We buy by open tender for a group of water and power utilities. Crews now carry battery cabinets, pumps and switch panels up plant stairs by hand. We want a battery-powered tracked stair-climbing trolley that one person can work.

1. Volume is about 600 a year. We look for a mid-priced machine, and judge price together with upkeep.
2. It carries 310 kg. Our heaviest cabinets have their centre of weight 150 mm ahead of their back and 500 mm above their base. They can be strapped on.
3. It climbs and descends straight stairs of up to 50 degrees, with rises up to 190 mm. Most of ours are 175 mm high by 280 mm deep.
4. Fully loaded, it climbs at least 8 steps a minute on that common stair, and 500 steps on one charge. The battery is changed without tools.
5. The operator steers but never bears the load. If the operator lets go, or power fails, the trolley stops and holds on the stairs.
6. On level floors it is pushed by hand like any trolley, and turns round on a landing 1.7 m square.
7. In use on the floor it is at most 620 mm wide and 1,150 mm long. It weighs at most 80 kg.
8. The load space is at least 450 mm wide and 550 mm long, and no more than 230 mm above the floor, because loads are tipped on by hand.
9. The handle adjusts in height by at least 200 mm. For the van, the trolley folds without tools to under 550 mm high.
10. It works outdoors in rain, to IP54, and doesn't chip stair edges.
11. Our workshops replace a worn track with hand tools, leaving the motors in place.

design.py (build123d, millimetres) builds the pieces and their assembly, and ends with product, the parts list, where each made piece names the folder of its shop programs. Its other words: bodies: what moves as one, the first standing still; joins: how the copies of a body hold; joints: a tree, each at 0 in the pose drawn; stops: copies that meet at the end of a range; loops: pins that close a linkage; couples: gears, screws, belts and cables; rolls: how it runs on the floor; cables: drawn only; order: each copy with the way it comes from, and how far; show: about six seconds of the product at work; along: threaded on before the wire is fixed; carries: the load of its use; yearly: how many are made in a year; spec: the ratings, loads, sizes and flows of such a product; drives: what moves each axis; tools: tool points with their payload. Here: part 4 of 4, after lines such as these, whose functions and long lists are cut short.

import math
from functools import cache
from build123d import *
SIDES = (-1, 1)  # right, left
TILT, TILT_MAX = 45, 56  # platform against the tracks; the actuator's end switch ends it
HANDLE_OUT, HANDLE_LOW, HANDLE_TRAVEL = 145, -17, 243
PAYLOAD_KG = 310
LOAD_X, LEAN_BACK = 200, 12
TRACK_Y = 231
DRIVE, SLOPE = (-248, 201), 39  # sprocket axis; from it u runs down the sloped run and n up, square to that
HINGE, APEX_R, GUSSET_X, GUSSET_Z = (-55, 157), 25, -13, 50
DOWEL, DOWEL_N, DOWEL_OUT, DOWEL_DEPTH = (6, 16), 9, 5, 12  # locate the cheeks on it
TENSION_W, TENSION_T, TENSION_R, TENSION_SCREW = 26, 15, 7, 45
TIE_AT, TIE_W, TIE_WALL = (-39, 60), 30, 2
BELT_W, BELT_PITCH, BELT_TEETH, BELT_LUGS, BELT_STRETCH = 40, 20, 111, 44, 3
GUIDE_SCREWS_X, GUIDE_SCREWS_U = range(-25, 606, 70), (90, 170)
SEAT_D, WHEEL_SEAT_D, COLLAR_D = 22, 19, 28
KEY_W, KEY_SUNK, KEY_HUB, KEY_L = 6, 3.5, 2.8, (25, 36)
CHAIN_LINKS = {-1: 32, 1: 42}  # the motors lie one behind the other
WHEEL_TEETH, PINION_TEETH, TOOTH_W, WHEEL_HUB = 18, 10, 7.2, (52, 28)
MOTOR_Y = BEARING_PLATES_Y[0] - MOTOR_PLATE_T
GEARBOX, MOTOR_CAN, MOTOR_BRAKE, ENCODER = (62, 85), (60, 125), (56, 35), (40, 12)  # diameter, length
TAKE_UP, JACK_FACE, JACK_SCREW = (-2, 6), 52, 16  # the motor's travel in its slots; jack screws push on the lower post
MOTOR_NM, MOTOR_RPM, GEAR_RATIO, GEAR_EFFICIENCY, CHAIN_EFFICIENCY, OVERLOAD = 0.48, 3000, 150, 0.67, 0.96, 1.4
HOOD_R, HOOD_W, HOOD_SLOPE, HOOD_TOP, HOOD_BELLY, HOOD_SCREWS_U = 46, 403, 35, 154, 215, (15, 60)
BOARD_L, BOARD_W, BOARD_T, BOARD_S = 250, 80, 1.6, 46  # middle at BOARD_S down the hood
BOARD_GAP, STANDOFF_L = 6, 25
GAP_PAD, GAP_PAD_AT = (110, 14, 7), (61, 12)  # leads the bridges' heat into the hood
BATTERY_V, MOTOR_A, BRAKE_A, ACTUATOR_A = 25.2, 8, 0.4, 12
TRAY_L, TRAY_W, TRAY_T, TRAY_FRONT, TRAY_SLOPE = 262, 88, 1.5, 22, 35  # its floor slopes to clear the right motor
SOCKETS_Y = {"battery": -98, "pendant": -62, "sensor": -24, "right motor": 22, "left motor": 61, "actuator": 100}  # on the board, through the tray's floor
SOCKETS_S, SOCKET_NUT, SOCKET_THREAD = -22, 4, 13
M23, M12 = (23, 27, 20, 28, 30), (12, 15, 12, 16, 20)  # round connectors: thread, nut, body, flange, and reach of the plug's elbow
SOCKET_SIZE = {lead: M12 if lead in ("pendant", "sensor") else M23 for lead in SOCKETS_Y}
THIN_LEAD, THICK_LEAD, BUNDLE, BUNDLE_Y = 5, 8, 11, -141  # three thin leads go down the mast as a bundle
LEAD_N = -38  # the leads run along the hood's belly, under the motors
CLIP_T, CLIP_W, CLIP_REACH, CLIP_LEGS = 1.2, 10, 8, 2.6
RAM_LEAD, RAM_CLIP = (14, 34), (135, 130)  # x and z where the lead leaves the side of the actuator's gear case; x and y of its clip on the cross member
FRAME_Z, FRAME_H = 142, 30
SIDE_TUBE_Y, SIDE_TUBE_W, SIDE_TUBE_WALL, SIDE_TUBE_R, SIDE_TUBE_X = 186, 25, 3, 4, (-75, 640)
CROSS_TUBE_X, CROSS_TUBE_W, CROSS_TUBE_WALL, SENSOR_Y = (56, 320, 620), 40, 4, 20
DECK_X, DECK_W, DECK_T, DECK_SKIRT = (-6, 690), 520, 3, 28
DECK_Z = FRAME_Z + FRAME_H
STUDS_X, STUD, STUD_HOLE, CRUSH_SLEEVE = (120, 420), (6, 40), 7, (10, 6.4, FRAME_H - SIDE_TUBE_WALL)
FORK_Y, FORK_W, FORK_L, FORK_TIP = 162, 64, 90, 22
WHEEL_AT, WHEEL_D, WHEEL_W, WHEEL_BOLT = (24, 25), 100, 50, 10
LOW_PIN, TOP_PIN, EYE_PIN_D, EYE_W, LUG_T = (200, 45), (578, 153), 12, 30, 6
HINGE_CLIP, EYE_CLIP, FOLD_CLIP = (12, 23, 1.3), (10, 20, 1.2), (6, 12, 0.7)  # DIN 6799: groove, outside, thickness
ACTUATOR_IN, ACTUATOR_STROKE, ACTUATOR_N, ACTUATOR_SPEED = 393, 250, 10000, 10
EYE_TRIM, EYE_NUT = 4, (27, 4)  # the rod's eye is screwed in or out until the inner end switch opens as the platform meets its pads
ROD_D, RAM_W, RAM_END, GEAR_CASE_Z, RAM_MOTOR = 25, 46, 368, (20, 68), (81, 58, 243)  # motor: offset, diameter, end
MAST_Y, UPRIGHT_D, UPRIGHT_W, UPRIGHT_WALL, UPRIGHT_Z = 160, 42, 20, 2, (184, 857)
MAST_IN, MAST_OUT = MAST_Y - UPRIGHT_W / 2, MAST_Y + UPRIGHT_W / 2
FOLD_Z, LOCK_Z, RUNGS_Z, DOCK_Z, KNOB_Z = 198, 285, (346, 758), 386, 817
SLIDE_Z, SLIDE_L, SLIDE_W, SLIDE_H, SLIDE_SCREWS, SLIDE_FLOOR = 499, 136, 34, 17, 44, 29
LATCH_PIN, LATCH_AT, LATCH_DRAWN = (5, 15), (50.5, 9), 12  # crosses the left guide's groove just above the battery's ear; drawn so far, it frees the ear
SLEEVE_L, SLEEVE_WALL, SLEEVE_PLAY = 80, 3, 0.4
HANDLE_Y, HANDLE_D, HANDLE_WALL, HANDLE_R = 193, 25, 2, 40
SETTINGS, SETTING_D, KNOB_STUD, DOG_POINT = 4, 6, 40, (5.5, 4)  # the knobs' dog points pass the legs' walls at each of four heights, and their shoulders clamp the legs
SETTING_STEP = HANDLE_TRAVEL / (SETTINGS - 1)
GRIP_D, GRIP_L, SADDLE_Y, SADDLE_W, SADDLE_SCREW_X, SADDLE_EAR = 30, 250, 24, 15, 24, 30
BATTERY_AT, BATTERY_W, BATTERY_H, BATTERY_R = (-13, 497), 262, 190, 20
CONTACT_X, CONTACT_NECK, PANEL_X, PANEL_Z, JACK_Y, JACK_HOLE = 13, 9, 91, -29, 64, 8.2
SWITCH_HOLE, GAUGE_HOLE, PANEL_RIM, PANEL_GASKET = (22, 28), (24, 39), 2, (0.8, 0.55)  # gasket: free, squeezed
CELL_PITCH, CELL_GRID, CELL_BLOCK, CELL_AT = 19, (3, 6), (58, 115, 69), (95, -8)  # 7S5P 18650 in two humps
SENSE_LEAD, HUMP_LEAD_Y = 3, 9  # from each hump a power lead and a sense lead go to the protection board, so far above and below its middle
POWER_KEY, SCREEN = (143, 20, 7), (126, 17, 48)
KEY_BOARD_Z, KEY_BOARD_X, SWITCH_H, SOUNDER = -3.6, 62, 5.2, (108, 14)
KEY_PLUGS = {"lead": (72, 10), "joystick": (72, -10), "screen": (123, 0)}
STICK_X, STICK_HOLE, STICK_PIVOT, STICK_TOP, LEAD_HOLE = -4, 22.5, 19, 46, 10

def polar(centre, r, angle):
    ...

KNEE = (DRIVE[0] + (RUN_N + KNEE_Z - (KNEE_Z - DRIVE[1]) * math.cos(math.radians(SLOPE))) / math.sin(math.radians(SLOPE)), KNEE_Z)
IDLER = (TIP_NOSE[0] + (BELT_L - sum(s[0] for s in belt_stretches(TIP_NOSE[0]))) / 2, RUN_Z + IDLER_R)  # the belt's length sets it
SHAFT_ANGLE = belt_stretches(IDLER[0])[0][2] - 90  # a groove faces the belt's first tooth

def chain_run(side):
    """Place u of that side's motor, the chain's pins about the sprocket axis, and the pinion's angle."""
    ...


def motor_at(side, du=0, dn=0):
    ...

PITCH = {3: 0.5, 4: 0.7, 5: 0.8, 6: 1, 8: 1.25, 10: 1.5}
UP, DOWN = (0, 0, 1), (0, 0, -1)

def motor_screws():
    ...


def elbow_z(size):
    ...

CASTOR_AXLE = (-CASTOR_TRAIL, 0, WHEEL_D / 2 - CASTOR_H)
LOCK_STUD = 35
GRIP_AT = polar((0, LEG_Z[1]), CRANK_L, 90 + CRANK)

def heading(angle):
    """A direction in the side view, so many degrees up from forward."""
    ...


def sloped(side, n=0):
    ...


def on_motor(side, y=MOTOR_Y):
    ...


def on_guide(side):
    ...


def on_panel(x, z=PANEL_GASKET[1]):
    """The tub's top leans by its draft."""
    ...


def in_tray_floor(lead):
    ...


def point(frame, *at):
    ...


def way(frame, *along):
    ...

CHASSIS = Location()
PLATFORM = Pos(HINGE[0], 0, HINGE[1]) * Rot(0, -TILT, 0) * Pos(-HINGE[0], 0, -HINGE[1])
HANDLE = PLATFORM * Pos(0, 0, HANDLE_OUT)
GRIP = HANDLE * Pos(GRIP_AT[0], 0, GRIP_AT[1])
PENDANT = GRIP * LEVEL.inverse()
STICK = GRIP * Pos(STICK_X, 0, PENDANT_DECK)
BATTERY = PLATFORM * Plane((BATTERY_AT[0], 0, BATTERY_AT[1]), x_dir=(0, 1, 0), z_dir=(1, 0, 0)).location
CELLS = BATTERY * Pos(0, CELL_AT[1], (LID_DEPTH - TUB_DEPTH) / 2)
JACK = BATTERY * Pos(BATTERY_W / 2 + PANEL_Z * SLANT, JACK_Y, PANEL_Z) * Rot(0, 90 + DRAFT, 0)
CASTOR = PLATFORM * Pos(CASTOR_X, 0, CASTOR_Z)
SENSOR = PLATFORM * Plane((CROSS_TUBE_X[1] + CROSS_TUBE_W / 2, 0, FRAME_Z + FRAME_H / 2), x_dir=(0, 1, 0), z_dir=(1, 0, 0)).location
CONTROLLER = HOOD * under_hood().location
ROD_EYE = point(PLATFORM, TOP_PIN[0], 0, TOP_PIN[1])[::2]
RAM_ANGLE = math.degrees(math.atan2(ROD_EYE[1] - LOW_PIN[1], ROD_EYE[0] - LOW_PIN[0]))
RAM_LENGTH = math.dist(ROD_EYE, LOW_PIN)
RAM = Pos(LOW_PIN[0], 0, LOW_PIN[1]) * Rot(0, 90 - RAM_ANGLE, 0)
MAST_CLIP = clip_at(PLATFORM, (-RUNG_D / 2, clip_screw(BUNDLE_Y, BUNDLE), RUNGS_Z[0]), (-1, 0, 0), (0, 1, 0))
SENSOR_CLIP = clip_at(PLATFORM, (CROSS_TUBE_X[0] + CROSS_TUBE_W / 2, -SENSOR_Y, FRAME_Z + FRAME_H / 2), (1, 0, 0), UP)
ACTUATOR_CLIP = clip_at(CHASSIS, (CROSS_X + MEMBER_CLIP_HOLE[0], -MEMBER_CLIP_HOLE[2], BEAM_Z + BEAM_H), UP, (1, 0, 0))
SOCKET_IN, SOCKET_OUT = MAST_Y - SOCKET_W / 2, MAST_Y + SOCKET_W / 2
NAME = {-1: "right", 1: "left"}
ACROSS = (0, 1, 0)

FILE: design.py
MAST_UP, DECK_AHEAD, SLOPE_UP, SLOPE_DOWN = heading(TILT + 90), heading(TILT), heading(90 - SLOPE), heading(-SLOPE)


def every(name, count=2):
    return [f"{name}-{k + 1}" for k in range(count)]


def of(name, side, count=1):
    """The copies on one side, where each side has so many."""
    return every(name, 2 * count)[(side > 0) * count:][:count]


def one(name, side, count=1, k=0):
    return of(name, side, count)[k]


def made(name, material, finish, **more):
    return {name: {"folder": name.lower().replace(" ", "_"), "material": material, "finish": finish, **more}}


def bought(name, what, finish=None, **more):
    return {name: {"bought": what, **({"finish": finish} if finish else {}), **more}}


def thread(d, start, end, male=False, pitch=None):
    return {"male": male, "d": d, "pitch": pitch or PITCH[d], "from": start, "to": end}


def back(direction):
    return tuple(-v for v in direction)


def put(copies, source=None, travel=60):
    copies = [copies] if isinstance(copies, str) else copies
    return {"put": copies, **({"from": source, "travel": travel} if source else {})}


def moved(copies, *moves):
    """moves: (direction, distance), from its place outward."""
    return {"put": [copies] if isinstance(copies, str) else copies, "path": [[v * far for v in direction] for direction, far in moves]}


def out(side):
    return (0, side, 0)


def hinge(name, on, at, frame=CHASSIS, y=0, **more):
    return {"name": name, "type": "hinge", "on": on, "moves": name, "at": point(frame, at[0], y, at[1]), "axis": ACROSS, **more}


def cable(d, *stops, finish="black rubber"):
    """stops: (body, frame, x, y, z); it leaves each halfway between the directions from the stop before and to the next."""
    points = [Vector(point(*stop[1:])) for stop in stops]
    ways = [((p - a).normalized() if k else Vector()) + ((b - p).normalized() if k < len(points) - 1 else Vector()) for k, (a, p, b) in enumerate(zip([points[0], *points], points, [*points[1:], points[-1]]))]
    return {"d": d, "finish": finish, "through": [[stop[0], tuple(p), tuple(w.normalized())] for stop, p, w in zip(stops, points, ways)]}


def on_belly(u, y, n=LEAD_N):
    return ("chassis", sloped(0), u, y, n)


def into_plug(lead, dy=0):
    reach, z = SOCKET_SIZE[lead][4], elbow_z(SOCKET_SIZE[lead])
    return [("chassis", in_tray_floor(lead), dy, s, z) for s in (reach + 4, reach - 6)]


def under_motors(lead, lane, dy=0):
    """Along the belly from y = lane across to its plug's y, and up behind the right motor to the plug."""
    u, y = chain_run(-1)[0], SOCKETS_Y[lead]
    return [on_belly(u + 6, (2 * lane + y) / 3 + dy), on_belly(u - 20, (lane + 2 * y) / 3 + dy, LEAD_N + 5), *into_plug(lead, dy)]


def round_left_motor(lane):
    """From above, down between that motor and the rear tie."""
    return [on_belly(u, lane, n) for u, n in [polar((chain_run(1)[0], 0), -LEAD_N, angle) for angle in (35, -5, -45, -90)]]


def through_clip(body, place, d, dx=0, dz=0):
    return [(body, place, dx - d / 2 - CLIP_REACH, k * CLIP_W, dz + d / 2 + CLIP_T) for k in (-1, 0, 1)]


def down_the_mast(lead):
    """In the bundle: through the clip on the lower rung, in a bow behind the lock knob that gives slack for the fold, and past the hinge to its plug."""
    angle, plug, apart = {"plus": (-150, "battery", -THIN_LEAD / 2), "minus": (-30, "battery", THIN_LEAD / 2), "pendant": (90, "pendant", 0)}[lead]
    (dy, dx), lane = polar((0, 0), (BUNDLE - THIN_LEAD) / 2, angle), SOCKETS_Y["battery"] + 2 * THIN_LEAD * (plug == "pendant")
    bow = [(body, PLATFORM, x - dx, BUNDLE_Y + y + dy, z) for body, x, y, z in (("mast", -44, 2, LOCK_Z + 15), ("mast", -72, 2, FOLD_Z + 50), ("platform", -56, 8, DECK_Z + 10), ("platform", -56, 22, DECK_Z - 16))]
    return [*through_clip("mast", MAST_CLIP, BUNDLE, dy, dx), *bow, *round_left_motor(lane + apart), *under_motors(plug, lane, apart)]


STEEL, STAINLESS, ALUMINIUM, BLUE, BLUE_PLASTIC, BLACK = "stainless steel 304", "stainless steel", "aluminium", "#1f4b93 paint", "#1f4685 plastic", "black plastic"
GEAR_MOTOR = f"planetary gear motor 62 mm, 24 V 150 W, {GEAR_RATIO}:1, 50 N m, 75 N m peak, with 24 V spring-applied brake 1 N m and two-channel Hall encoder 5 V, IP54"
ACTUATOR = f"electric linear actuator 24 V {ACTUATOR_A} A, {ACTUATOR_N} N, {ACTUATOR_SPEED} mm/s, stroke {ACTUATOR_STROKE}, self-locking, with end switches and a rod eye that adjusts by {EYE_TRIM} each way, IP65"
CASTOR_UNIT = "swivel castor, top plate 114 x 96, 100 x 50 polyurethane, 250 kg"
WHEEL_UNIT = "polyurethane wheel 100 x 50 on two ball bearings, bore 10, 250 kg"
JOYSTICK = "Hall-effect joystick 5 V, two axes, spring-centred, for a 22 mm panel hole"
CHAIN_RATIO = WHEEL_TEETH / PINION_TEETH
# 382 kg on stairs of 50 degrees, with the belts' fabric sliding on the guides at a friction of 0.2, ask 80 N m of each track
TRACK_NM = round(MOTOR_NM * GEAR_RATIO * GEAR_EFFICIENCY * CHAIN_RATIO * CHAIN_EFFICIENCY)
TRACK_SPEED = round(MOTOR_RPM * 6 / GEAR_RATIO / CHAIN_RATIO)  # at that torque; a quarter more without a load
UNLOCKED = round(LOCK_STUD / PITCH[8]) * 360
KNOB_OPEN = math.ceil((DOG_POINT[1] + SLEEVE_PLAY) / PITCH[8]) * 360
SOCKETS = ["Inlet socket-1", *every("Drive socket", 3), *every("Signal socket")]
LEVER = abs((Vector(TOP_PIN) - LOW_PIN).normalized().cross(Vector(HINGE) - LOW_PIN).Z)  # the actuator's shortest, with the platform closed
TILT_NM, TILT_SPEED = round(ACTUATOR_N * LEVER / 1000, -1), round(math.degrees(ACTUATOR_SPEED / LEVER))
LOAD_AT = point(PLATFORM, LOAD_X, 0, DECK_Z + DECK_T)

pieces = {}
for entry in [
    *[made(name, STEEL, STAINLESS) for name in (
        "Track beam", "Slope beam", "Head block", "Gusset", "Side plate", "Tip plate", "Tension boss", "Motor post", "Hood rest", "Guard lug", "Cross member", "Rear tie", "Lower lug", "Rest leg", "Rest top", "Tension block", "Motor plate",
        "End washer", "Side tube", "Cross tube", "Hinge boss", "Upper lug", "Fork half", "Socket cheek", "Socket back", "Mast stop", "Castor box", "Castor lid", "Castor base", "Handle", "Saddle", "Nut strip")],
    *[made(name, "HDPE", "white plastic") for name in ("Long guide", "Short guide")],
    made("Pinion", "steel C45", "blackened steel"),
    *[made(name, "aluminium 6061-T6", ALUMINIUM) for name in ("Idler", "Knee roller", "Sprocket", "Outer cheek", "Inner cheek", "Hub cover", "Rail", "Bearing plate")],
    *[made(name, "aluminium 6063-T6", ALUMINIUM) for name in ("Upright", "Rung", "Lower rung", "Sleeve", "Lug wheel")],
    *[made(name, "free-cutting steel 11SMnPb30", "zinc steel") for name in ("Roller sleeve", "Roller collar", "Lug wheel collar", "Shaft spacer", "Sprocket spacer", "Plate spacer", "Crush sleeve")],
    *[made(name, "alloy steel 42CrMo4", "zinc steel") for name in ("Idler axle", "Knee axle", "Drive shaft", "Hinge pin", "Eye pin", "Fold pin")],
    *[made(name, "steel DC01", BLUE) for name in ("Right guard", "Left guard", "Guard wall", "Guard cap", "Outer wall", "Inner wall", "Hood", "Hatch cover")],
    *[made(name, "ABS", BLUE_PLASTIC) for name in ("Mast cap", "Battery guide")],
    *[made(name, "PC-ABS V0", BLUE_PLASTIC) for name in ("Battery tub", "Battery lid")],
    *[made(name, "ABS", BLACK) for name in ("Pendant bottom", "Pendant top")],
    *[made(name, "FR4", "green") for name in ("Controller board", "Key board")],
    made("Dock", "aluminium 6063-T6", BLUE),
    *[made(name, "aluminium 5052-H32", ALUMINIUM) for name in ("Deck", "Controller tray", "Tray end")],
    *[made(name, "foam", "black rubber") for name in ("Tray gasket", "Pendant gasket")],
    made("Keypad", "silicone", "dark grey plastic"),
    bought("Belt", f"stair track belt, corded rubber, {BELT_W} wide, {BELT_TEETH} teeth of {BELT_PITCH} mm pitch faced with nylon fabric, lugged, endless", "black rubber", material="rubber", grams=1250),
    # All bearings are sealed (2RS) and have the larger clearance C3, of which the one tight ring takes up a part
    *[bought(f"{place} bearing {part}", f"BEARING {size}") for place, size in (("Roller", 6201), ("Outer", 6003), ("Inner", 6204), ("Pinion", 6805), ("Lug wheel", 6903)) for part in ("inner", "outer")],
    bought("Gearbox", GEAR_MOTOR, "grey steel", material="steel", grams=1600, threads=[thread(5, (*at, 0), (*at, -11)) for at in motor_screws()]),
    bought("Motor", GEAR_MOTOR, "grey steel", material="steel", grams=1550),
    bought("Brake", GEAR_MOTOR, "black paint", material="steel", grams=420),
    bought("Encoder", GEAR_MOTOR, BLACK, material="PA6", grams=25),
    bought("Motor shaft", GEAR_MOTOR, "steel", material="steel", grams=80),
    bought("Chain wheel", f"sprocket 08B-1, {WHEEL_TEETH} teeth, bore {WHEEL_SEAT_D} with keyway", "blackened steel", material="steel C45", grams=480),
    *[bought(name, f"roller chain 08B-1, {CHAIN_LINKS[s]} pitches, with connecting link", "grey steel", material="steel", grams=round(8.8 * CHAIN_LINKS[s])) for name, s in (("Short chain", -1), ("Long chain", 1))],
    *[bought(name, f"parallel key DIN 6885 A 6 x 6 x {length}", "steel", material="steel C45") for name, length in zip(("Wheel key", "Sprocket key"), KEY_L)],
    bought("Actuator", ACTUATOR, "black paint", material="aluminium and steel", grams=4700),
    bought("Actuator rod", ACTUATOR, "chrome", material="stainless steel", grams=900),
    bought("Hinge bush", "flanged composite bush 16 x 18 x 12", "bronze", material="steel and PTFE", grams=6),
    bought("Castor plate", CASTOR_UNIT, "zinc steel", material="zinc steel", grams=520),
    bought("Castor seal", CASTOR_UNIT, "orange plastic", material="HDPE", grams=3),
    bought("Castor fork", CASTOR_UNIT, "zinc steel", material="zinc steel", grams=500),
    bought("Castor wheel", CASTOR_UNIT, "#1d2c4d plastic", material="polyurethane on nylon", grams=480),
    bought("Floor wheel", WHEEL_UNIT, "black rubber", material="polyurethane on nylon", grams=480),
    bought("Floor wheel hub", WHEEL_UNIT, "steel", material="bearing steel", grams=65),
    bought("Tilt sensor", "inclination sensor 5 V, potted, IP67", BLACK, material="PA6", grams=40),
    bought("Handle knob", f"lobed knob 54, M8 x {KNOB_STUD} stud with dog point", BLACK, material="PA6 and steel", grams=46, threads=[thread(8, (0, 0, KNOB_STUD), (0, 0, DOG_POINT[1]), True)]),
    bought("Battery pin", "detent pin {} x {} with spring ball, pull knob and tether, stainless".format(*LATCH_PIN), STAINLESS, material=STEEL, grams=14),
    bought("Lock knob", f"domed knob 50, M8 x {LOCK_STUD} stud", BLACK, material="PA6 and steel", grams=55, threads=[thread(8, (0, 0, 0), (0, 0, -LOCK_STUD), True)]),
    bought("Grip", f"rubber grip sleeve {GRIP_D} x {GRIP_L} for a {HANDLE_D} mm tube", "#1f4b93 plastic", material="rubber", grams=65),
    bought("Joystick", JOYSTICK, "black rubber", material="PA6", grams=35, threads=[thread(22, (0, 0, 0), (0, 0, -10), True, 1)]),
    bought("Stick", JOYSTICK, BLACK, material="steel and PA6", grams=10),
    bought("Joystick nut", "panel nut M22 x 1", "brass", material="brass", grams=6, threads=[thread(22, (0, 0, 0), (0, 0, 4), False, 1)]),
    bought("Screen", "graphic LCD module 128 x 48, 5 V, I2C", "#a9c8e8 plastic", material="glass", grams=12),
    bought("Lead bush", "strain relief bush for a 5 mm lead", "black rubber", material="rubber", grams=2),
    bought("Cell block", "lithium-ion cell block 7S5P 18650, 25.2 V 17.5 Ah", "#3a8f5a plastic", material="lithium cells", grams=1900),
    bought("Protection board", "7S lithium protection board 40 A with 50 A fuse, thermistor, balancer, switch input that opens it both ways, separate charge port with 5 A fuse and blocking diode, "
           "and gauge output with 0.5 A fuse", ALUMINIUM, material="FR4 and aluminium", grams=70),
    bought("Battery seal", "polyurethane sealant for gaskets that are formed in place", "black rubber", material="polyurethane rubber", grams=1.5),
    *[bought(name, "foam panel gasket {} x {} x {}".format(*hole, PANEL_GASKET[0]), "black rubber", material="foam", grams=0.1) for name, hole in (("Switch gasket", SWITCH_HOLE), ("Gauge gasket", GAUGE_HOLE))],
    bought("Charge cap", "rubber cap for a DC jack", "black rubber", material="rubber EPDM", grams=0.4),
    bought("Sounder vent", "push-in acoustic vent for a 3 mm hole, IP67", "black rubber", material="silicone", grams=0.05),
    bought("Contact pin", "insulated snap-in plug pin 4 mm, 50 A", BLACK, material="brass and PA6", grams=6),
    bought("Contact socket", "insulated socket 4 mm, 50 A, with a louvred spring that grips its pin with 20 N", BLACK, material="brass and PA6", grams=7),
    bought("Battery switch", "snap-in rocker switch 28 x 22, 30 V 16 A, IP65", BLACK, material="PA6", grams=12),
    bought("Charge gauge", "7S charge and voltage display, snap-in panel module 30 V, IP65", BLACK, material="ABS", grams=10),
    bought("Charge socket", "JACK 5.5x2.1"),
    bought("Charge socket nut", "ISO4035 M8x1"),
    bought("Rest pad", "FOOT 20x4"),
    *[entry for name, (d, *_), poles, grams in (("Inlet", M23, "4 poles of 25 A, two to a core", 30), ("Drive", M23, "2 poles of 20 A and 6 of 2 A", 30), ("Signal", M12, "5 poles of 2 A", 9)) for entry in (
        bought(f"{name} socket", f"keyed round panel socket M{d}, {poles}, with board pins and flange seal, IP67", BLACK, material="PA66 and brass", grams=grams, threads=[thread(d, (0, 0, -TRAY_T), (0, 0, SOCKET_THREAD), True, 1)]),
        bought(f"{name} plug", f"keyed angled round plug M{d}, {poles}, moulded on its lead, IP67", BLACK, material="PA66 and brass", grams=grams, threads=[thread(d, (0, 0, SOCKET_NUT + 1), (0, 0, SOCKET_THREAD), False, 1)]))],
    *[bought(name, f"panel nut M{d} x 1", "brass", material="brass", grams=grams, threads=[thread(d, (0, 0, 0), (0, 0, SOCKET_NUT), False, 1)])
      for name, (d, *_), grams in (("Large socket nut", M23, 7), ("Small socket nut", M12, 3))],
    *[bought(name, f"P-clip for a lead of {d} mm, {CLIP_W} wide", BLACK, material="PA6", grams=0.7) for name, d in (("Small cable clip", THIN_LEAD), ("Large cable clip", THICK_LEAD), ("Bundle clip", BUNDLE))],
    bought("Gap pad", "thermal gap pad {} x {} x {}, 3 W/mK, self-adhesive".format(*GAP_PAD), "grey plastic", material="silicone", grams=30),
    bought("Sealing washer", "rubber sealing washer M3, 7 x 3.2 x 0.5", "black rubber", material="rubber EPDM", grams=0.05),
    bought("Tube plug", f"ribbed insert for rectangular tube {FRAME_H} x {SIDE_TUBE_W}", BLACK, material="HDPE", grams=3),
    bought("Stop pin", "slotted spring pin ISO 8752 4 x 30, stainless", STAINLESS, material="stainless spring steel 301", grams=1.8),
    bought("Short standoff", "hexagon standoff M3 x 6, male-female", "brass", material="brass", grams=1.3, threads=[thread(3, (0, 0, 0), (0, 0, BOARD_GAP - 1)), thread(3, (0, 0, BOARD_GAP), (0, 0, BOARD_GAP + 6), True)]),
    bought("Long standoff", f"hexagon standoff M3 x {STANDOFF_L}", "brass", material="brass", grams=4.2, threads=[thread(3, (0, 0, 0), (0, 0, STANDOFF_L))]),
    bought("Deck stud", "STUD M{}x{}".format(*STUD)),
    bought("Axle washer", "large washer ISO 7093 M6", STAINLESS, material=STEEL, grams=3),
    bought("Lock nut", "weld nut M8, stainless", STAINLESS, material=STEEL, grams=5, threads=[thread(8, (0, 0, 0), (0, 0, 6.8))]),
    bought("Cheek dowel", "ISO2338 {}x{}".format(*DOWEL)),
    bought("Wall nut", "CLINCH M4"),
    bought("Hatch nut", "CLINCH M3"),
    bought("Post bolt", "ISO4762 M8x20", "zinc steel"),  # class 8.8, for the grip in the slots
    bought("Hinge clip", f"DIN6799 {HINGE_CLIP[0]}"),
    bought("Eye clip", f"DIN6799 {EYE_CLIP[0]}"),
    bought("Fold clip", f"DIN6799 {FOLD_CLIP[0]}"),
    # Every screw in a metal thread that has no locking nut is set in medium thread-locker
    *[bought(name, size, STAINLESS) for name, size in {
        "Long guide screw": "ISO10642 M4x8", "Short guide screw": "ISO10642 M4x8", "Jack screw": f"ISO4026 M5x{JACK_SCREW}", "Axle screw": "ISO7380 M6x12", "Block screw": "ISO10642 M8x20", "Tension screw": f"ISO4026 M8x{TENSION_SCREW}",
        "End bolt": "ISO4017 M6x16", "Outer cheek screw": "ISO10642 M8x25", "Inner cheek screw": "ISO10642 M8x30", "Motor screw": "ISO7380 M5x14", "Post washer": "ISO7089 M8", "Board nut": "ISO10511 M3",
        "Pinion screw": "ISO4026 M5x6", "Guard screw": "ISO7380 M4x6", "Outer wall screw": "ISO7380 M4x6", "Inner wall screw": "ISO7380 M4x6", "Hood screw": "ISO7380 M4x8", "Hatch screw": "ISO7380 M3x6", "Tray screw": "ISO7380 M3x6",
        "Castor screw": "ISO7380 M8x12", "Wheel bolt": "ISO4017 M10x80", "Wheel nut": "ISO7040 M10", "Deck nut": "ISO7040 M6", "Sensor screw": "ISO7380 M4x8", "Frame clip screw": "ISO7380 M4x8",
        "Rung screw": "ISO7380 M8x35", "Dock screw": "ISO7380 M5x30", "Guide screw": "TAPPING 3.5x32", "Rail screw": "TAPPING 2.9x16", "Sleeve screw": "ISO7380 M8x30",
        "Rung washer": "ISO7089 M8", "Sleeve washer": "ISO7089 M8", "Mast clip screw": "TAPPING 3.5x9.5", "Battery screw": "TAPPING 2.9x16", "Loop screw": "TAPPING 2.9x9.5"}.items()],
    *[bought(name, size, "blackened steel") for name, size in {"Cover screw": "ISO10642 M3x10", "Controller screw": "ISO7380 M3x6", "Saddle screw": "ISO4762 M4x8", "Pendant screw": "TAPPING 2.9x9.5"}.items()],
]:
    pieces.update(entry)

bodies = {
    "chassis": ["Cross member-1"],
    "platform": [*every("Side tube"), *every("Tube plug"), *every("Cross tube", 3), *every("Hinge boss"), *every("Hinge bush", 4), *every("Upper lug"), *every("Fork half", 4), *every("Socket cheek", 4), *every("Socket back"),
                 *every("Mast stop"), *every("Lock nut"),
                 "Castor box-1", "Castor lid-1", "Castor base-1", "Castor plate-1", "Castor seal-1", *every("Castor screw", 4), *every("Floor wheel hub"), *every("Wheel bolt"), *every("Wheel nut"), "Deck-1", *every("Deck stud", 4), *every("Deck nut", 4),
                 "Tilt sensor-1", *every("Sensor screw"), *every("Crush sleeve", 4), *every("Fold pin"), *every("Fold clip"), "Eye pin-2", "Eye clip-2", "Small cable clip-1", "Frame clip screw-2"],
    "mast": [*every("Upright"), *every("Mast cap"), "Lower rung-1", "Rung-1", *every("Rung screw", 4), "Dock-1", *every("Dock screw"), *every("Contact pin"), *every("Battery guide"), *every("Guide screw", 4), "Rail-1",
             *every("Rail screw", 4), *every("Sleeve"), *every("Sleeve screw", 4), *every("Rung washer", 4), *every("Sleeve washer", 4), "Bundle clip-1", "Mast clip screw-1"],
    "battery": ["Battery tub-1", "Battery lid-1", *every("Battery screw", 8), "Loop screw-1", "Cell block-1", "Protection board-1", *every("Contact socket"), "Battery switch-1", "Charge gauge-1", "Charge socket-1",
                "Charge socket nut-1", "Charge cap-1", "Battery seal-1", "Switch gasket-1", "Gauge gasket-1"],
    "handle": ["Handle-1", *every("Stop pin", 4), "Grip-1", *every("Saddle"), *every("Saddle screw", 4), *every("Nut strip"), "Pendant bottom-1", "Pendant top-1", *every("Pendant screw", 5), "Key board-1", "Keypad-1",
               "Screen-1", "Lead bush-1", "Joystick-1", "Joystick nut-1", "Pendant gasket-1", "Sounder vent-1"],
    "battery pin": ["Battery pin-1"], "stick": ["Stick-1"], "actuator": ["Actuator-1"], "rod": ["Actuator rod-1"], "castor swivel": ["Castor fork-1"], "castor wheel": ["Castor wheel-1"],
}
joints = [
    {**hinge("tilt", "chassis", HINGE, y=SIDE_TUBE_Y, range=[-TILT, TILT_MAX - TILT]), "moves": "platform", "axis": out(-1)},
    {**hinge("actuator swing", "chassis", LOW_PIN, range=[-11, 58]), "moves": "actuator"},
    {"name": "actuator", "type": "slide", "on": "actuator", "moves": "rod", "at": point(RAM, 0, 0, RAM_END), "axis": heading(RAM_ANGLE),
     "range": [math.dist(LOW_PIN, TOP_PIN) - RAM_LENGTH, ACTUATOR_IN + ACTUATOR_STROKE - RAM_LENGTH]},
    {**hinge("fold", "platform", (0, FOLD_Z), PLATFORM, MAST_Y, range=[0, 89.6], after={f"{NAME[s]} lock": UNLOCKED for s in SIDES}, holds_by=["Lock knob-1", "Upright-1"]), "moves": "mast"},
    {"name": "handle", "type": "slide", "on": "mast", "moves": "handle", "at": point(PLATFORM, 0, HANDLE_Y, KNOB_Z), "axis": MAST_UP, "range": [HANDLE_LOW - HANDLE_OUT, HANDLE_LOW + HANDLE_TRAVEL - HANDLE_OUT],
     "after": {f"{NAME[s]} knob": KNOB_OPEN for s in SIDES}, "holds_by": ["Handle knob-1", "Handle-1"]},
    {"name": "battery", "type": "slide", "on": "mast", "moves": "battery", "at": point(BATTERY, 0, 0, 0), "axis": MAST_UP, "range": [0, SLIDE_L / 2], "lifts_off": True, "after": {"battery pin": LATCH_DRAWN}},
    {"name": "battery pin", "type": "slide", "on": "mast", "moves": "battery pin", "at": point(on_guide(1), -SLIDE_W / 2, *LATCH_AT), "axis": back(DECK_AHEAD), "range": [0, LATCH_DRAWN],
     "lifts_off": True, "holds_by": ["Battery pin-1", "Battery guide-2"]},
    {"name": "stick", "type": "ball", "on": "handle", "moves": "stick", "at": point(STICK, 0, 0, STICK_PIVOT), "axis": MAST_UP, "range": [-15, 15], "holds_by": ["Joystick-1", "Stick-1"]},
    {"name": "castor swivel", "type": "hinge", "on": "platform", "moves": "castor swivel", "at": point(CASTOR, 0, 0, -10), "axis": MAST_UP, "holds_by": "hand"},  # it trails freely, turned by the floor
    hinge("castor wheel", "castor swivel", CASTOR_AXLE[::2], CASTOR),
]
joins = [["Castor base-1", "Castor box-1", "weld"], ["Castor box-1", "Castor lid-1", "weld"], ["Castor lid-1", "Cross tube-3", "weld"], ["Tray gasket-1", "Hood-1", "glue"], ["Screen-1", "Pendant top-1", "glue"], ["Protection board-1", "Cell block-1", "glue"],
         ["Grip-1", "Handle-1", "press"], ["Battery switch-1", "Battery tub-1", "snap"], ["Charge gauge-1", "Battery tub-1", "snap"], *[[copy, "Controller board-1", "solder"] for copy in SOCKETS],
         ["Pendant gasket-1", "Pendant bottom-1", "glue"], ["Sounder vent-1", "Pendant bottom-1", "press"], *[["Battery seal-1", shell, "glue"] for shell in ("Battery tub-1", "Battery lid-1")], ["Charge cap-1", "Charge socket-1", "press"], ["Castor seal-1", "Castor plate-1", "press"],
         *[["Hood-1", copy, "press"] for copy in every("Hatch nut", 4)],
         *[["Deck-1", copy, "press"] for copy in every("Deck stud", 4)], *[["Controller tray-1", copy, "weld"] for copy in every("Tray end")], ["Gap pad-1", "Controller board-1", "glue"]]
couples, drives = [], [{"joint": "tilt", "by": ["Actuator-1", "Actuator rod-1"], "rated": TILT_NM, "peak": TILT_NM, "speed": TILT_SPEED, "brake": True}]  # its brake is the self-locking screw
for s in SIDES:
    side = NAME[s]
    beam_, plate_, tube_ = one("Track beam", s), one("Side plate", s), one("Side tube", s)
    rings, forks, cheeks = of("Roller bearing outer", s, 4), of("Fork half", s, 2), of("Socket cheek", s, 2)
    bodies[f"{side} track"] = [one(name, s) for name in ("Sprocket", "Drive shaft", "Wheel key", "Sprocket key", "Chain wheel", "End washer", "End bolt", "Outer bearing inner", "Inner bearing inner", "Shaft spacer", "Sprocket spacer")]
    bodies[f"{side} motor"] = [*[one(name, s) for name in ("Motor shaft", "Pinion", "Pinion screw")], *of("Pinion bearing inner", s, 2)]
    bodies[f"{side} lug wheel"] = [one("Lug wheel", s), *of("Lug wheel bearing outer", s, 2)]
    bodies[f"{side} idler"], bodies[f"{side} knee"] = [one("Idler", s), *rings[:2]], [one("Knee roller", s), *rings[2:]]
    bodies[f"{side} wheel"], bodies[f"{side} knob"], bodies[f"{side} lock"] = of("Floor wheel", s), of("Handle knob", s), of("Lock knob", s)
    joints += [
        *[hinge(f"{side} {name}", "chassis", at, y=s * TRACK_Y) for name, at in (("track", DRIVE), ("idler", IDLER), ("knee", KNEE), ("lug wheel", HINGE))],
        hinge(f"{side} motor", "chassis", motor_at(s), y=s * MOTOR_Y),
        hinge(f"{side} wheel", "platform", WHEEL_AT, PLATFORM, s * FORK_Y),
        {**hinge(f"{side} knob", "mast", (0, KNOB_Z), PLATFORM, s * MAST_OUT, range=[0, 11 * 360], pitch=PITCH[8], comes_out=True), "type": "screw", "axis": out(-s)},
        {**hinge(f"{side} lock", "platform", (0, LOCK_Z), PLATFORM, s * SOCKET_OUT, range=[0, UNLOCKED], pitch=PITCH[8], comes_out=True), "type": "screw", "axis": out(-s)},
    ]
    couples += [
        {"follows": f"{side} motor", "drive": f"{side} track", "between": [one("Pinion", s), one("Chain wheel", s)], "belt": "Long chain-1" if s > 0 else "Short chain-1"},
        *[{"follows": f"{side} {name}", "drive": f"{side} track", "between": [one(piece, s), one("Sprocket", s)], "belt": one("Belt", s)} for name, piece in (("idler", "Idler"), ("knee", "Knee roller"))],
        {"follows": f"{side} lug wheel", "drive": f"{side} track", "between": [one("Lug wheel", s), one("Sprocket", s)], "belt": one("Belt", s), "crossed": True},  # it runs on the belt's back
    ]
    drives.append({"joint": f"{side} track", "by": [one("Gearbox", s), one("Motor shaft", s)], "rated": TRACK_NM, "peak": round(OVERLOAD * TRACK_NM), "speed": TRACK_SPEED, "brake": True})
    # TIG fillet welds on chassis, platform frame and guards
    joins += [[a, b, "weld"] for a, b in [
        (beam_, "Cross member-1"), (plate_, beam_), (one("Slope beam", s), plate_), (one("Head block", s), one("Slope beam", s)), ("Rear tie-1", plate_), (one("Gusset", s), beam_), (one("Gusset", s), one("Slope beam", s)),
        *[(tip, beam_) for tip in of("Tip plate", s, 2)], *zip(of("Tension boss", s, 2), of("Tip plate", s, 2)), *[(post, plate_) for post in of("Motor post", s, 3)], (one("Lower lug", s), "Cross member-1"), (one("Hood rest", s), plate_), (one("Guard lug", s), plate_),
        *[(leg, other) for leg in of("Rest leg", s, 2) for other in (beam_, one("Rest top", s))], (one("Guard wall", s), f"{side.title()} guard-1"),
        *[(cross, tube_) for cross in every("Cross tube", 3)], (one("Hinge boss", s), tube_), (one("Upper lug", s), "Cross tube-3"), forks, (forks[1], tube_), *[(fork, "Cross tube-1") for fork in forks],
        (cheeks[1], tube_), *zip(cheeks, forks), *[(one("Socket back", s), cheek) for cheek in cheeks], (one("Mast stop", s), one("Socket back", s)), (one("Lock nut", s), cheeks[1]),
        (one("Outer wall", s), one("Guard cap", s)), (one("Inner wall", s), one("Guard cap", s))]]
    joins += [[a, b, "press"] for a, b in [
        *[(ring_, one("Idler", s)) for ring_ in rings[:2]], *[(ring_, one("Knee roller", s)) for ring_ in rings[2:]], *[(bush, one("Hinge boss", s)) for bush in of("Hinge bush", s, 2)],
        (one("Outer bearing inner", s), one("Drive shaft", s)), (one("Inner bearing inner", s), one("Drive shaft", s)), *[(ring_, one("Pinion", s)) for ring_ in of("Pinion bearing inner", s, 2)],
        *[(ring_, one("Lug wheel", s)) for ring_ in of("Lug wheel bearing outer", s, 2)], *[(dowel, one("Head block", s)) for dowel in of("Cheek dowel", s, 4)], (one("Wall nut", s), one("Inner wall", s)),
        (one("Tube plug", s), tube_), (one("Mast cap", s), one("Upright", s)), *[(pin, "Handle-1") for pin in of("Stop pin", s, 2)]]]
    joins += [[one("Rest pad", s), one("Rest top", s), "glue"], [one("Nut strip", s), "Pendant bottom-1", "glue"], [one("Saddle", s), "Grip-1", "clamp"], [one("Contact pin", s), "Dock-1", "snap"]]


def chassis_steps(s):
    inner_tip, outer_tip = of("Tip plate", s, 2)
    inner_boss, outer_boss = of("Tension boss", s, 2)
    return [put(of("Track beam", s), out(s)), put(of("Side plate", s), out(-s), 30), put(of("Slope beam", s), out(s)), put(of("Head block", s), back(SLOPE_DOWN)), put(of("Gusset", s), out(s)),
            put(inner_tip, out(-s)), put(outer_tip, out(s)), put(inner_boss, out(-s)), put(outer_boss, out(s)), put(of("Motor post", s, 3), out(-s)), put(of("Lower lug", s), UP),
            put(of("Rest leg", s, 2), out(-s)), put(of("Rest top", s), UP), put(of("Hood rest", s), out(-s)), put(of("Guard lug", s), SLOPE_UP)]


def roller_steps(s, k, piece, source):
    """Bearings, sleeve and collars go into a roller on the bench, and it between its plates."""
    inner, outer, collars, group = of("Roller bearing inner", s, 4)[2 * k:], of("Roller bearing outer", s, 4)[2 * k:], of("Roller collar", s, 4)[2 * k:], f"{NAME[s]} {piece.lower()} unit"
    return [{"group": group, "steps": [put(of(piece, s)), put([inner[0], outer[0]], out(-s), 20), put(one("Roller sleeve", s, 2, k), out(s), 45), put([inner[1], outer[1]], out(s), 20),
                                       put(collars[0], out(-s), 10), put(collars[1], out(s), 10)]}, put("@" + group, source, 150)]


def bearing(place, s, count=1, k=0):
    return [one(f"{place} bearing {ring_}", s, count, k) for ring_ in ("inner", "outer")]


def track_steps(s):
    """Every bearing is pressed on the bench, by its tight ring. For a change of belt the guards come off, the outer cheek slides off,
    and with the platform closed on its pads the hinge pin is drawn to lift the lug wheel out; shaft, chain and hood stay."""
    side, key_way, blocks, screws, dowels = NAME[s], heading(SHAFT_ANGLE), of("Tension block", s, 2), of("Block screw", s, 2), of("Cheek dowel", s, 4)
    return [
        put(of("Long guide", s), DOWN), put(of("Long guide screw", s, len(GUIDE_SCREWS_X)), DOWN), put(of("Short guide", s), back(SLOPE_UP)), put(of("Short guide screw", s, 2), back(SLOPE_UP)), put(of("Rest pad", s), UP),
        *roller_steps(s, 1, "Knee roller", heading(-90 - SLOPE / 2)), put(of("Knee axle", s), out(s), 70), put(of("Axle washer", s), out(-s)), put(of("Axle screw", s), out(-s)),
        *roller_steps(s, 0, "Idler", heading(0)), put(of("Idler axle", s), out(s), 90), put(blocks[0], out(-s)), put(blocks[1], out(s)), put(screws[0], out(-s)), put(screws[1], out(s)),
        put(dowels[:2], out(-s), 20), put(dowels[2:], out(s), 20), put(of("Inner cheek", s), out(-s)), put(of("Inner cheek screw", s, 2), out(-s)),
        {"group": f"{side} shaft", "steps": [put(of("Drive shaft", s)), put(of("Sprocket key", s), key_way, 15), put(of("Sprocket", s), out(-s), 110), put(of("Sprocket spacer", s), out(-s), 70),
                                             put(bearing("Inner", s), out(-s)), put(bearing("Outer", s), out(s), 20)]},
        put(f"@{side} shaft", out(s), 130),
        {"put": of("Belt", s), "in_place": "wound"},  # endless: it is slipped on slack from the side, and over the gusset's apex
        put(of("Outer cheek", s), out(s)), put(of("Outer cheek screw", s, 2), out(s)), put(of("Hub cover", s), out(s), 20), put(of("Cover screw", s, 12), out(s), 20),
        put(of("Shaft spacer", s), out(-s)), put(of("Wheel key", s), key_way, 15), put(of("Chain wheel", s), out(-s)), put(of("End washer", s), out(-s)), put(of("End bolt", s), out(-s)),
    ]


def guard_steps(s):
    """The lug wheel is laid in the slack belt's bend, between gusset and side plate, and the belt is covered."""
    side, collars = NAME[s], of("Lug wheel collar", s, 2)
    return [
        {"group": f"{side} lug wheel unit", "steps": [put(of("Lug wheel", s)), put(bearing("Lug wheel", s, 2), out(-s), 20), put(bearing("Lug wheel", s, 2, 1), out(s), 20), put(collars[0], out(-s), 10), put(collars[1], out(s), 10)]},
        put(f"@{side} lug wheel unit", heading(90 - SLOPE / 2), 70),
        {"group": f"{side} guard", "steps": [put(f"{side.title()} guard-1"), put(of("Guard wall", s), out(-s))]},
        put(f"@{side} guard", UP, 130), put(of("Guard screw", s, 4)[::2], out(-s), 15), put(of("Guard screw", s, 4)[1::2], out(s), 15),
        {"group": f"{side} rear guard", "steps": [put(of("Guard cap", s)), put(of("Outer wall", s), out(s)), put(of("Inner wall", s), out(-s)), put(of("Wall nut", s), out(s), 10)]},
        put(f"@{side} rear guard", SLOPE_UP, 160), put(of("Outer wall screw", s), out(s)), put(of("Inner wall screw", s), out(-s)),
    ]


def hinge_steps(s):
    """The hinge pin goes through gusset, lug wheel, side plate and platform; then the belt is tensioned."""
    return [put(of("Hinge pin", s), out(s), 110), put(of("Hinge clip", s), MAST_UP, 25), put(of("Tension screw", s, 2), heading(180), 50)]


def motor_steps(s):
    (inner_plate, outer_plate), washers, bolts = of("Bearing plate", s, 2), of("Post washer", s, 3), of("Post bolt", s, 3)
    return [
        put(outer_plate, out(-s), 50), put(of("Plate spacer", s, 3), out(-s), 40),
        {"group": f"{NAME[s]} pinion", "steps": [put(of("Pinion", s)), put(bearing("Pinion", s, 2), out(-s), 20), put(bearing("Pinion", s, 2, 1), out(s), 20)]},
        {"group": f"{NAME[s]} drive", "steps": [put([one(name, s) for name in ("Gearbox", "Motor", "Brake", "Encoder", "Motor shaft")]), put(of("Motor plate", s), out(s)), put(of("Motor screw", s, 4), out(s)),
                                                put(inner_plate, out(s)), put(f"@{NAME[s]} pinion", out(s)), put(of("Pinion screw", s), heading(chain_run(s)[2] + 180), 20)]},
        moved(f"@{NAME[s]} drive", (out(-s), 10), (back(SLOPE_DOWN), 36), (SLOPE_UP, 160)),
        *[step for copies in (washers, bolts) for step in (moved(copies[:2], (out(-s), 25), (SLOPE_UP, 100)), put(copies[2], out(-s), 25))], put(of("Jack screw", s, 2), SLOPE_DOWN, 20),
        {"put": ["Long chain-1" if s > 0 else "Short chain-1"], "in_place": "wound"},  # laid on open, and closed by its connecting link
    ]


def frame_steps(s):
    (inner_fork, outer_fork), (inner_cheek, outer_cheek) = of("Fork half", s, 2), of("Socket cheek", s, 2)
    return [put(of("Side tube", s), out(s)), put(of("Hinge boss", s), out(s)), put(inner_fork, back(MAST_UP)), put(outer_fork, back(MAST_UP)), put(of("Upper lug", s), back(DECK_AHEAD)),
            {"group": f"{NAME[s]} socket", "steps": [put(of("Socket back", s)), put(of("Mast stop", s), DECK_AHEAD), put(inner_cheek, out(-s)), put(outer_cheek, out(s)), put(of("Lock nut", s), out(s))]},
            put(f"@{NAME[s]} socket", MAST_UP)]


def wheel_steps(s):
    return [put(of("Tube plug", s), DECK_AHEAD, 20), put(one("Hinge bush", s, 2), out(-s), 20), put(one("Hinge bush", s, 2, 1), out(s), 20),
            put([one("Floor wheel", s), one("Floor wheel hub", s)], back(MAST_UP), 90), put(of("Wheel bolt", s), out(s), 90), put(of("Wheel nut", s), out(-s), 25)]


def upright_steps(s):
    return [{"group": f"{NAME[s]} upright", "steps": [put(of("Upright", s)), put(of("Mast cap", s), MAST_UP), put(of("Battery guide", s), out(-s)), put(of("Guide screw", s, 2), out(s)),
                                                      put(of("Sleeve", s), out(s)), put(of("Sleeve washer", s, 2), out(-s)), put(of("Sleeve screw", s, 2), out(-s))]}]


HOOD_IN, HOOD_DOWN, PENDANT_UP = way(CONTROLLER, 0, 0, 1), way(CONTROLLER, 0, 1, 0), way(PENDANT, 0, 0, 1)
order = [
    put("Cross member-1"), *chassis_steps(-1), *chassis_steps(1), put("Rear tie-1", UP, 150),
    {"group": "frame", "steps": [put(every("Cross tube", 3)), *frame_steps(-1), *frame_steps(1), *[put(f"Castor {name}-1", back(MAST_UP)) for name in ("lid", "box", "base")]]},
    *track_steps(-1), *track_steps(1), *motor_steps(1), *motor_steps(-1),
    {"group": "board", "steps": [put("Controller board-1"), put("Gap pad-1", back(HOOD_IN), 20), put(every("Short standoff", 8), back(HOOD_IN), 20), put([*every("Long standoff", 4), *every("Board nut", 4)], HOOD_IN, 20),
                                 put(SOCKETS, HOOD_IN, 20)]},
    {"group": "controller", "steps": [put("Controller tray-1"), put(every("Tray end"), back(HOOD_IN)), put("@board", back(HOOD_IN)), put([*every("Large socket nut", 4), *every("Small socket nut")], HOOD_IN, 20),
                                      put(every("Sealing washer", 4), HOOD_IN, 15), put(every("Tray screw", 4), HOOD_IN, 15)]},
    {"group": "hood", "steps": [put("Hood-1"), put(every("Hatch nut", 4), SLOPE_UP, 10), moved("Tray gasket-1", (HOOD_IN, 10), (HOOD_DOWN, 200)), moved("@controller", (HOOD_IN, 10), (HOOD_DOWN, 200)),
                                put(every("Sealing washer", 12)[4:], back(HOOD_IN), 15), put(every("Controller screw", 8), back(HOOD_IN), 15)]},
    put("@hood", heading(180 - (SLOPE + HOOD_SLOPE) / 2), 270), put(every("Hood screw", 4), back(SLOPE_UP), 15), *guard_steps(-1), *guard_steps(1),

    put(["Actuator-1", "Actuator rod-1"], heading(RAM_ANGLE), 100), put("Eye pin-1", out(-1)), put("Eye clip-1", heading(0), 30), put("Large cable clip-1", UP, 20), put("Frame clip screw-1", UP, 20),
    {"group": "deck", "steps": [put("Deck-1"), put(every("Deck stud", 4), MAST_UP)]},
    {"group": "platform", "steps": [put("@frame"), *wheel_steps(-1), *wheel_steps(1), put(["Castor plate-1", "Castor seal-1", "Castor fork-1", "Castor wheel-1"], back(MAST_UP)), put(every("Castor screw", 4), back(MAST_UP), 15),
                                    put("Tilt sensor-1", DECK_AHEAD), put(every("Sensor screw"), DECK_AHEAD, 20), put("Small cable clip-1", DECK_AHEAD, 20), put("Frame clip screw-2", DECK_AHEAD, 20),
                                    moved("@deck", (MAST_UP, 45), (DECK_AHEAD, 90), (MAST_UP, 130)),
                                    put(every("Crush sleeve", 4), back(MAST_UP), 45), put(every("Deck nut", 4), back(MAST_UP), 25)]},
    put("@platform", UP, 300),
    *hinge_steps(-1), *hinge_steps(1),
    put("Eye pin-2", out(-1)), put("Eye clip-2", heading(-45), 13),
    *upright_steps(-1), *upright_steps(1),
    {"group": "mast", "steps": [put(["Lower rung-1", "Rung-1", "Dock-1"]), put(every("Contact pin"), MAST_UP, 25), put("Bundle clip-1", back(DECK_AHEAD), 20), put("Mast clip screw-1", back(DECK_AHEAD), 20),
                                *[step for s in SIDES for step in (put(f"@{NAME[s]} upright", out(s)), put(of("Rung washer", s, 2), out(s)), put([*of("Rung screw", s, 2), one("Dock screw", s)], out(s)))],
                                put("Rail-1", DECK_AHEAD), put(every("Rail screw", 4), DECK_AHEAD, 20)]},
    put("@mast", MAST_UP, 130),
    *[step for s in SIDES for step in (put(of("Fold pin", s), out(s)), put(of("Fold clip", s), DECK_AHEAD, 50), put(of("Lock knob", s), out(-s)))],
    {"group": "pendant top", "steps": [put("Pendant top-1"), put("Screen-1", back(PENDANT_UP), 20), put("Keypad-1", back(PENDANT_UP), 20), put("Key board-1", back(PENDANT_UP), 20),
                                       put(["Joystick-1", "Stick-1"], MAST_UP), put("Joystick nut-1", back(MAST_UP))]},
    {"group": "pendant", "steps": [put("Pendant bottom-1"), put(every("Nut strip"), PENDANT_UP, 80), put("Sounder vent-1", PENDANT_UP, 30), put("Lead bush-1", PENDANT_UP, 30), put("Pendant gasket-1", PENDANT_UP, 20),
                                   put("@pendant top", PENDANT_UP, 50), put(every("Pendant screw", 5), back(PENDANT_UP))]},
    {"group": "handle", "steps": [put("Handle-1"), {"put": ["Grip-1"], "along": "Handle-1"}, put("@pendant", MAST_UP), put(every("Saddle"), back(MAST_UP)), put(every("Saddle screw", 4), back(MAST_UP), 20)]},
    put("@handle", MAST_UP, 200),
    *[step for s in SIDES for step in (put(of("Stop pin", s, 2), DECK_AHEAD, 40), put(of("Handle knob", s), out(-s)))],
    # Each lead comes with its plug on, is pushed along the belly, and is plugged in last, through the hatch
    put([copy.replace("socket", "plug") for copy in SOCKETS], HOOD_IN, 70), put("Hatch cover-1", back(SLOPE_UP), 20), put(every("Hatch screw", 4), back(SLOPE_UP), 15),
    {"group": "cells", "steps": [put("Cell block-1"), put("Protection board-1", back(DECK_AHEAD))]},
    {"group": "battery", "steps": [put("Battery tub-1"), put(["Switch gasket-1", "Gauge gasket-1"], way(on_panel(0), 0, 0, 1), 10), put(["Battery switch-1", "Charge gauge-1"], way(on_panel(0), 0, 0, 1), 30),
                                   put("Charge socket-1", way(JACK, 0, 0, 1), 25), put("Charge socket nut-1", way(JACK, 0, 0, -1), 20), put("Charge cap-1", way(JACK, 0, 0, 1), 10),
                                   put("@cells", DECK_AHEAD, 80), put(every("Contact socket"), DECK_AHEAD, 20), {"put": ["Battery seal-1"], "in_place": "poured"},
                                   put("Battery lid-1", DECK_AHEAD), put([*every("Battery screw", 8), "Loop screw-1"], DECK_AHEAD, 80)]},
    moved("@battery", (MAST_UP, SLIDE_L / 2 + SLIDE_FLOOR + 3), (back(DECK_AHEAD), 80)),
    put("Battery pin-1", back(DECK_AHEAD), 40),
]

# Rails: 25.2 V, 40 A from the cell block through its 50 A fuse and protection board, the dock's contacts and the controller's 40 A fuse; the main relay
#   feeds the bridges once a resistor has charged their capacitors. If the voltage behind it doesn't sag under a short test pulse before that, its contact is welded.
#   5 V, 1 A from the controller's converter for its logic and, behind fuses, for the pendant, the encoders and the tilt sensor.
#   12 V from a second converter for the bridges' gate drivers, and 3.3 V from a regulator on the 5 V for the accelerometer.
#   Charging: 29.4 V, 4 A from the jack, through a 5 A fuse and a diode on the protection board, so that the jack's pin is dead.
#   The protection board watches and balances each of the seven cell groups: their eight taps reach it in two sense leads of four cores, one from each hump.
# Each track motor (8 A rated, held to 11.2 A, tripped at 12.5 A) and the actuator (12 A, tripped at 19 A): a synchronous bridge that drives and brakes
#   both ways, a 15 A fuse, a shunt with its amplifier and comparators, 2 x 1.5 mm2. The actuator's end switches are inside it.
# In each motor's sheath: the brake (24 V, 0.4 A, a low-side switch and a 1 A fuse, 2 x 0.5 mm2), and the encoder (4 cores), which keeps the tracks in step
#   and holds their speed going down. The motors then charge the cells; if these are full, the bridges short the motors instead.
# Tilt: a sensor on the platform (an analogue input, 3 cores) and a three-axis accelerometer on the controller. Their difference is the platform's angle:
#   the controller keeps the floor wheels up (20 degrees open at least) while the chassis is on a slope, leans the deck back by 4 degrees on a slope of 32 up to 12 on one of 44,
#   and holds the tracks when it pitches, until the platform has followed.
# Pendant: 5 V, ground, a twisted pair between two CAN transceivers, and the enable core, in a coiled lead.
# Stop: the pendant's power key switches the enable core through a latch of its own. That core at 0 V or broken, a silent processor, a tripped current
#   or a supply outside 17 to 31.5 V clears the controller's run latch, without the processor. The latch turns all bridges off and opens the common return
#   of the main relay and both brakes, which close. Only a new start from the pendant sets it again.
def coil(body, start, end, r=7, turns=28):
    axis = Plane(start, z_dir=Vector(end) - start)
    return [(body, HANDLE * axis.location, *polar((0, 0), r, 90 * k), math.dist(start, end) * k / 4 / turns) for k in range(4 * turns + 1)]


def from_dock(s, lead):
    """From a contact pin along the dock's channel and down the mast."""
    x, z = BATTERY_AT[0] + 1 + 3 * s, DOCK_Z - 7
    return [("mast", PLATFORM, BATTERY_AT[0], s * CONTACT_X, DOCK_Z + 2), ("mast", PLATFORM, x, s * CONTACT_X - 12, z), ("mast", PLATFORM, x, s * CONTACT_X - 40, z), ("mast", PLATFORM, x, BUNDLE_Y + 45, z),
            ("mast", PLATFORM, x - 2, BUNDLE_Y + 14 + 4 * s, z - 7), *down_the_mast(lead)]


END_CAP_Y = MOTOR_Y - GEARBOX[1] - MOTOR_CAN[1]


def motor_lead(s, angle, *stops):
    """From that angle round the motor's end cap."""
    u, n = polar((chain_run(s)[0], 0), MOTOR_CAN[0] / 2 - 1, angle)
    return cable(THICK_LEAD, on_belly(u, s * (END_CAP_Y + 9), n), *stops)


def tail_lead(s, angle, r, z):
    """From brake or encoder into the motor's end cap, where it joins the motor's sheath."""
    can = MOTOR_CAN[0] / 2
    return cable(3, *[("chassis", on_motor(s, END_CAP_Y), *polar((0, 0), radius, -s * angle), at) for radius, at in ((r - 1, z), (can + 4, z + 8), (can + 5, -2), (can - 1, 8))])


def ram_bow():
    """The actuator's lead leaves along the lower pin and turns back to its clip in a half circle, which only rolls as the actuator swings; then it turns into its lane."""
    clip, case = through_clip("chassis", ACTUATOR_CLIP, THICK_LEAD)[::-1], RAM_MOTOR[0] + 32
    start, end, turn = Vector(point(RAM, RAM_LEAD[0], RAM_CLIP[1] + CLIP_W, RAM_LEAD[1])), Vector(point(*clip[0][1:])), 3.5 * THICK_LEAD
    bow = Plane((start + end) / 2, x_dir=start - end, z_dir=(start - end).cross(Vector(ACROSS))).location
    return [*[("actuator", RAM, RAM_LEAD[0], y, RAM_LEAD[1]) for y in (case - 2, RAM_CLIP[1] - CLIP_W, RAM_CLIP[1])],
            *[("actuator" if angle < 90 else "chassis", bow, *polar((0, 0), (start - end).length / 2, angle), 0) for angle in range(0, 180, 15)], *clip,
            *[("chassis", CHASSIS, *polar((RAM_CLIP[0] - turn, RAM_CLIP[1] - CLIP_W), turn, -angle), end.Z) for angle in range(20, 120, 20)]]


def from_hump(s, y):
    """From the cells of that hump across to the protection board."""
    return [("battery", CELLS, s * x, y, z) for x, z in ((CELL_AT[0] - CELL_BLOCK[0] / 2 + 2, 16), (52, 18), (36, GUARDED))]


SENSOR_LEAD_Y, ACTUATOR_LEAD_Y = SOCKETS_Y["pendant"], SOCKETS_Y["actuator"]  # their lanes along the belly
GUARDED = CELL_BLOCK[2] / 2 - 11  # the protection board's terminals, about the cell block
cables = [
    cable(THIN_LEAD, *from_dock(-1, "plus"), finish="red plastic"),
    cable(THIN_LEAD, *from_dock(1, "minus")),
    cable(THIN_LEAD, ("handle", PENDANT, *KEY_PLUGS["lead"], -8), ("handle", PENDANT, 40, 20, -14), ("handle", PENDANT, 5, 18, -16), ("handle", PENDANT, -12, 0, -2), ("handle", PENDANT, -30, 0, 0), ("handle", PENDANT, -46, 0, 0),
          ("handle", GRIP, -76, 0, 22), *coil("handle", (GRIP_AT[0] - 68, -2, GRIP_AT[1] - 5), (GRIP_AT[0] + 15, -55, GRIP_AT[1] - 200)),
          ("mast", PLATFORM, -40, -138, SLIDE_Z + 125), ("mast", PLATFORM, -28, BUNDLE_Y, SLIDE_Z), ("mast", PLATFORM, -28, BUNDLE_Y, DOCK_Z + 10), *down_the_mast("pendant")),
    cable(THIN_LEAD, ("platform", SENSOR, -12, -6, 14), ("platform", SENSOR, -26, -14, 18), ("platform", PLATFORM, 310, -26, FRAME_Z - 5), ("platform", PLATFORM, 200, -40, FRAME_Z + 10),
          ("platform", PLATFORM, 110, 0, FRAME_Z + 8), *through_clip("platform", SENSOR_CLIP, THIN_LEAD), ("platform", PLATFORM, CROSS_TUBE_X[0] + 8, -SENSOR_Y - 24, FRAME_Z - 7),
          ("platform", PLATFORM, -20, SENSOR_LEAD_Y, FRAME_Z + 4), ("platform", PLATFORM, -56, SENSOR_LEAD_Y, FRAME_Z + 6), *round_left_motor(SENSOR_LEAD_Y), *under_motors("sensor", SENSOR_LEAD_Y)),
    cable(THICK_LEAD, *ram_bow(), ("chassis", CHASSIS, 60, ACTUATOR_LEAD_Y, 52), ("chassis", CHASSIS, TIE_AT[0], ACTUATOR_LEAD_Y, 38), on_belly(HOOD_BELLY, ACTUATOR_LEAD_Y, LEAD_N + 8), on_belly(chain_run(1)[0], ACTUATOR_LEAD_Y),
          *under_motors("actuator", ACTUATOR_LEAD_Y)),
    motor_lead(-1, 200, on_belly(77, 40, -13), on_belly(68, 26, -12), *into_plug("right motor")[1:]),
    motor_lead(1, 210, on_belly(146, -35, -24), on_belly(145, 0, -27), on_belly(143, 30, -31), on_belly(134, 52, -36), *under_motors("left motor", SOCKETS_Y["left motor"])),
    *[tail_lead(s, 100, MOTOR_BRAKE[0] / 2, -20) for s in SIDES],
    *[tail_lead(s, 80, ENCODER[0] / 2, -MOTOR_BRAKE[1] - 9) for s in SIDES],
    cable(3, ("handle", STICK, 0, 0, -29), ("handle", STICK, 8, 0, -40), ("handle", PENDANT, 45, -6, -20), ("handle", PENDANT, *KEY_PLUGS["joystick"], -8)),
    cable(1, ("handle", PENDANT, SCREEN[0], 0, 2), ("handle", PENDANT, *KEY_PLUGS["screen"], KEY_BOARD_Z + BOARD_T)),  # the screen's flat lead
    *[cable(4, ("battery", CELLS, s * 34, -24, GUARDED), ("battery", CELLS, s * 34, -44, 14), ("battery", BATTERY, s * 20, -60, -4), ("battery", BATTERY, s * CONTACT_X, -74, 0), finish=finish)
      for s, finish in zip(SIDES, ("red plastic", "black rubber"))],
    *[cable(4, *from_hump(s, HUMP_LEAD_Y), finish=finish) for s, finish in zip(SIDES, ("red plastic", "black rubber"))],
    *[cable(SENSE_LEAD, *from_hump(s, -HUMP_LEAD_Y), finish="white plastic") for s in SIDES],
    *[cable(2, ("battery", on_panel(-PANEL_X), 0, 6 * s, -20), ("battery", BATTERY, -82, 62, PANEL_Z + 8 - 6 * s), ("battery", BATTERY, -52, 52, -10 - 3 * s), ("battery", CELLS, -34, 24 + 2 * s, GUARDED)) for s in SIDES],
    *[cable(1.5, ("battery", on_panel(PANEL_X), 0, 4 * s, -11), ("battery", BATTERY, 80, 70, PANEL_Z + 8 - 4 * s), ("battery", BATTERY, 40, 58, -10 - 2 * s), ("battery", CELLS, 20 + 2 * s, 26, GUARDED)) for s in SIDES],
    *[cable(2, ("battery", JACK, 2 * s, 0, -12), ("battery", BATTERY, 90, 58, PANEL_Z + 4 - 3 * s), ("battery", BATTERY, 56, 52, -14 - 3 * s), ("battery", CELLS, 34, 24 + 2 * s, GUARDED)) for s in SIDES],
]

product = {
    "name": "Tracked stair-climbing trolley, 310 kg",
    "yearly": 600,
    "pieces": pieces,
    "bodies": bodies,
    "joins": joins,
    "joints": joints,
    "loops": [{"between": ["rod", "platform"], "at": (ROD_EYE[0], 0, ROD_EYE[1]), "axis": ACROSS}],
    "couples": couples,
    "stops": [{"joint": "tilt", "at": -TILT, "between": ["Side tube-1", "Rest pad-1"]}, {"joint": "fold", "at": 0, "between": ["Upright-1", "Mast stop-1"]},
              {"joint": "handle", "at": HANDLE_LOW + HANDLE_TRAVEL - HANDLE_OUT, "between": ["Stop pin-1", "Sleeve-1"]}, {"joint": "handle", "at": HANDLE_LOW - HANDLE_OUT, "between": ["Stop pin-2", "Sleeve-1"]}],
    "rolls": {"along": [1, 0, 0], "wheels": [[f"{NAME[s]} idler", one("Idler", s)] for s in SIDES], "driven_by": "left idler"},
    "drives": drives,
    "tools": [{"on": "Deck-1", "at": LOAD_AT, "payload_kg": PAYLOAD_KG}],
    "carries": [{"on": ["Deck-1"], "newtons": round(PAYLOAD_KG * 9.81)}],
    "cables": cables,
    "order": order,
    "show": [
        {"move": {"tilt": -29, "left knob": KNOB_OPEN, "right knob": KNOB_OPEN}, "seconds": 1.2},
        {"move": {"handle": -SETTING_STEP}, "seconds": 0.6},
        {"move": {"left knob": 0, "right knob": 0, "stick.tilt": 15}, "seconds": 0.4},
        {"move": {"left track": -540, "right track": -540, "tilt": 0}, "seconds": 2.4, "steady": True},
        {"move": {"stick.tilt": -15}, "seconds": 0.3},
        {"move": {"left track": -180, "right track": -180, "tilt": -22}, "seconds": 1.6, "steady": True},
    ],
    "spec": {"grams": 72000, "volts": BATTERY_V, "watts": 600, "ip": 54},
}
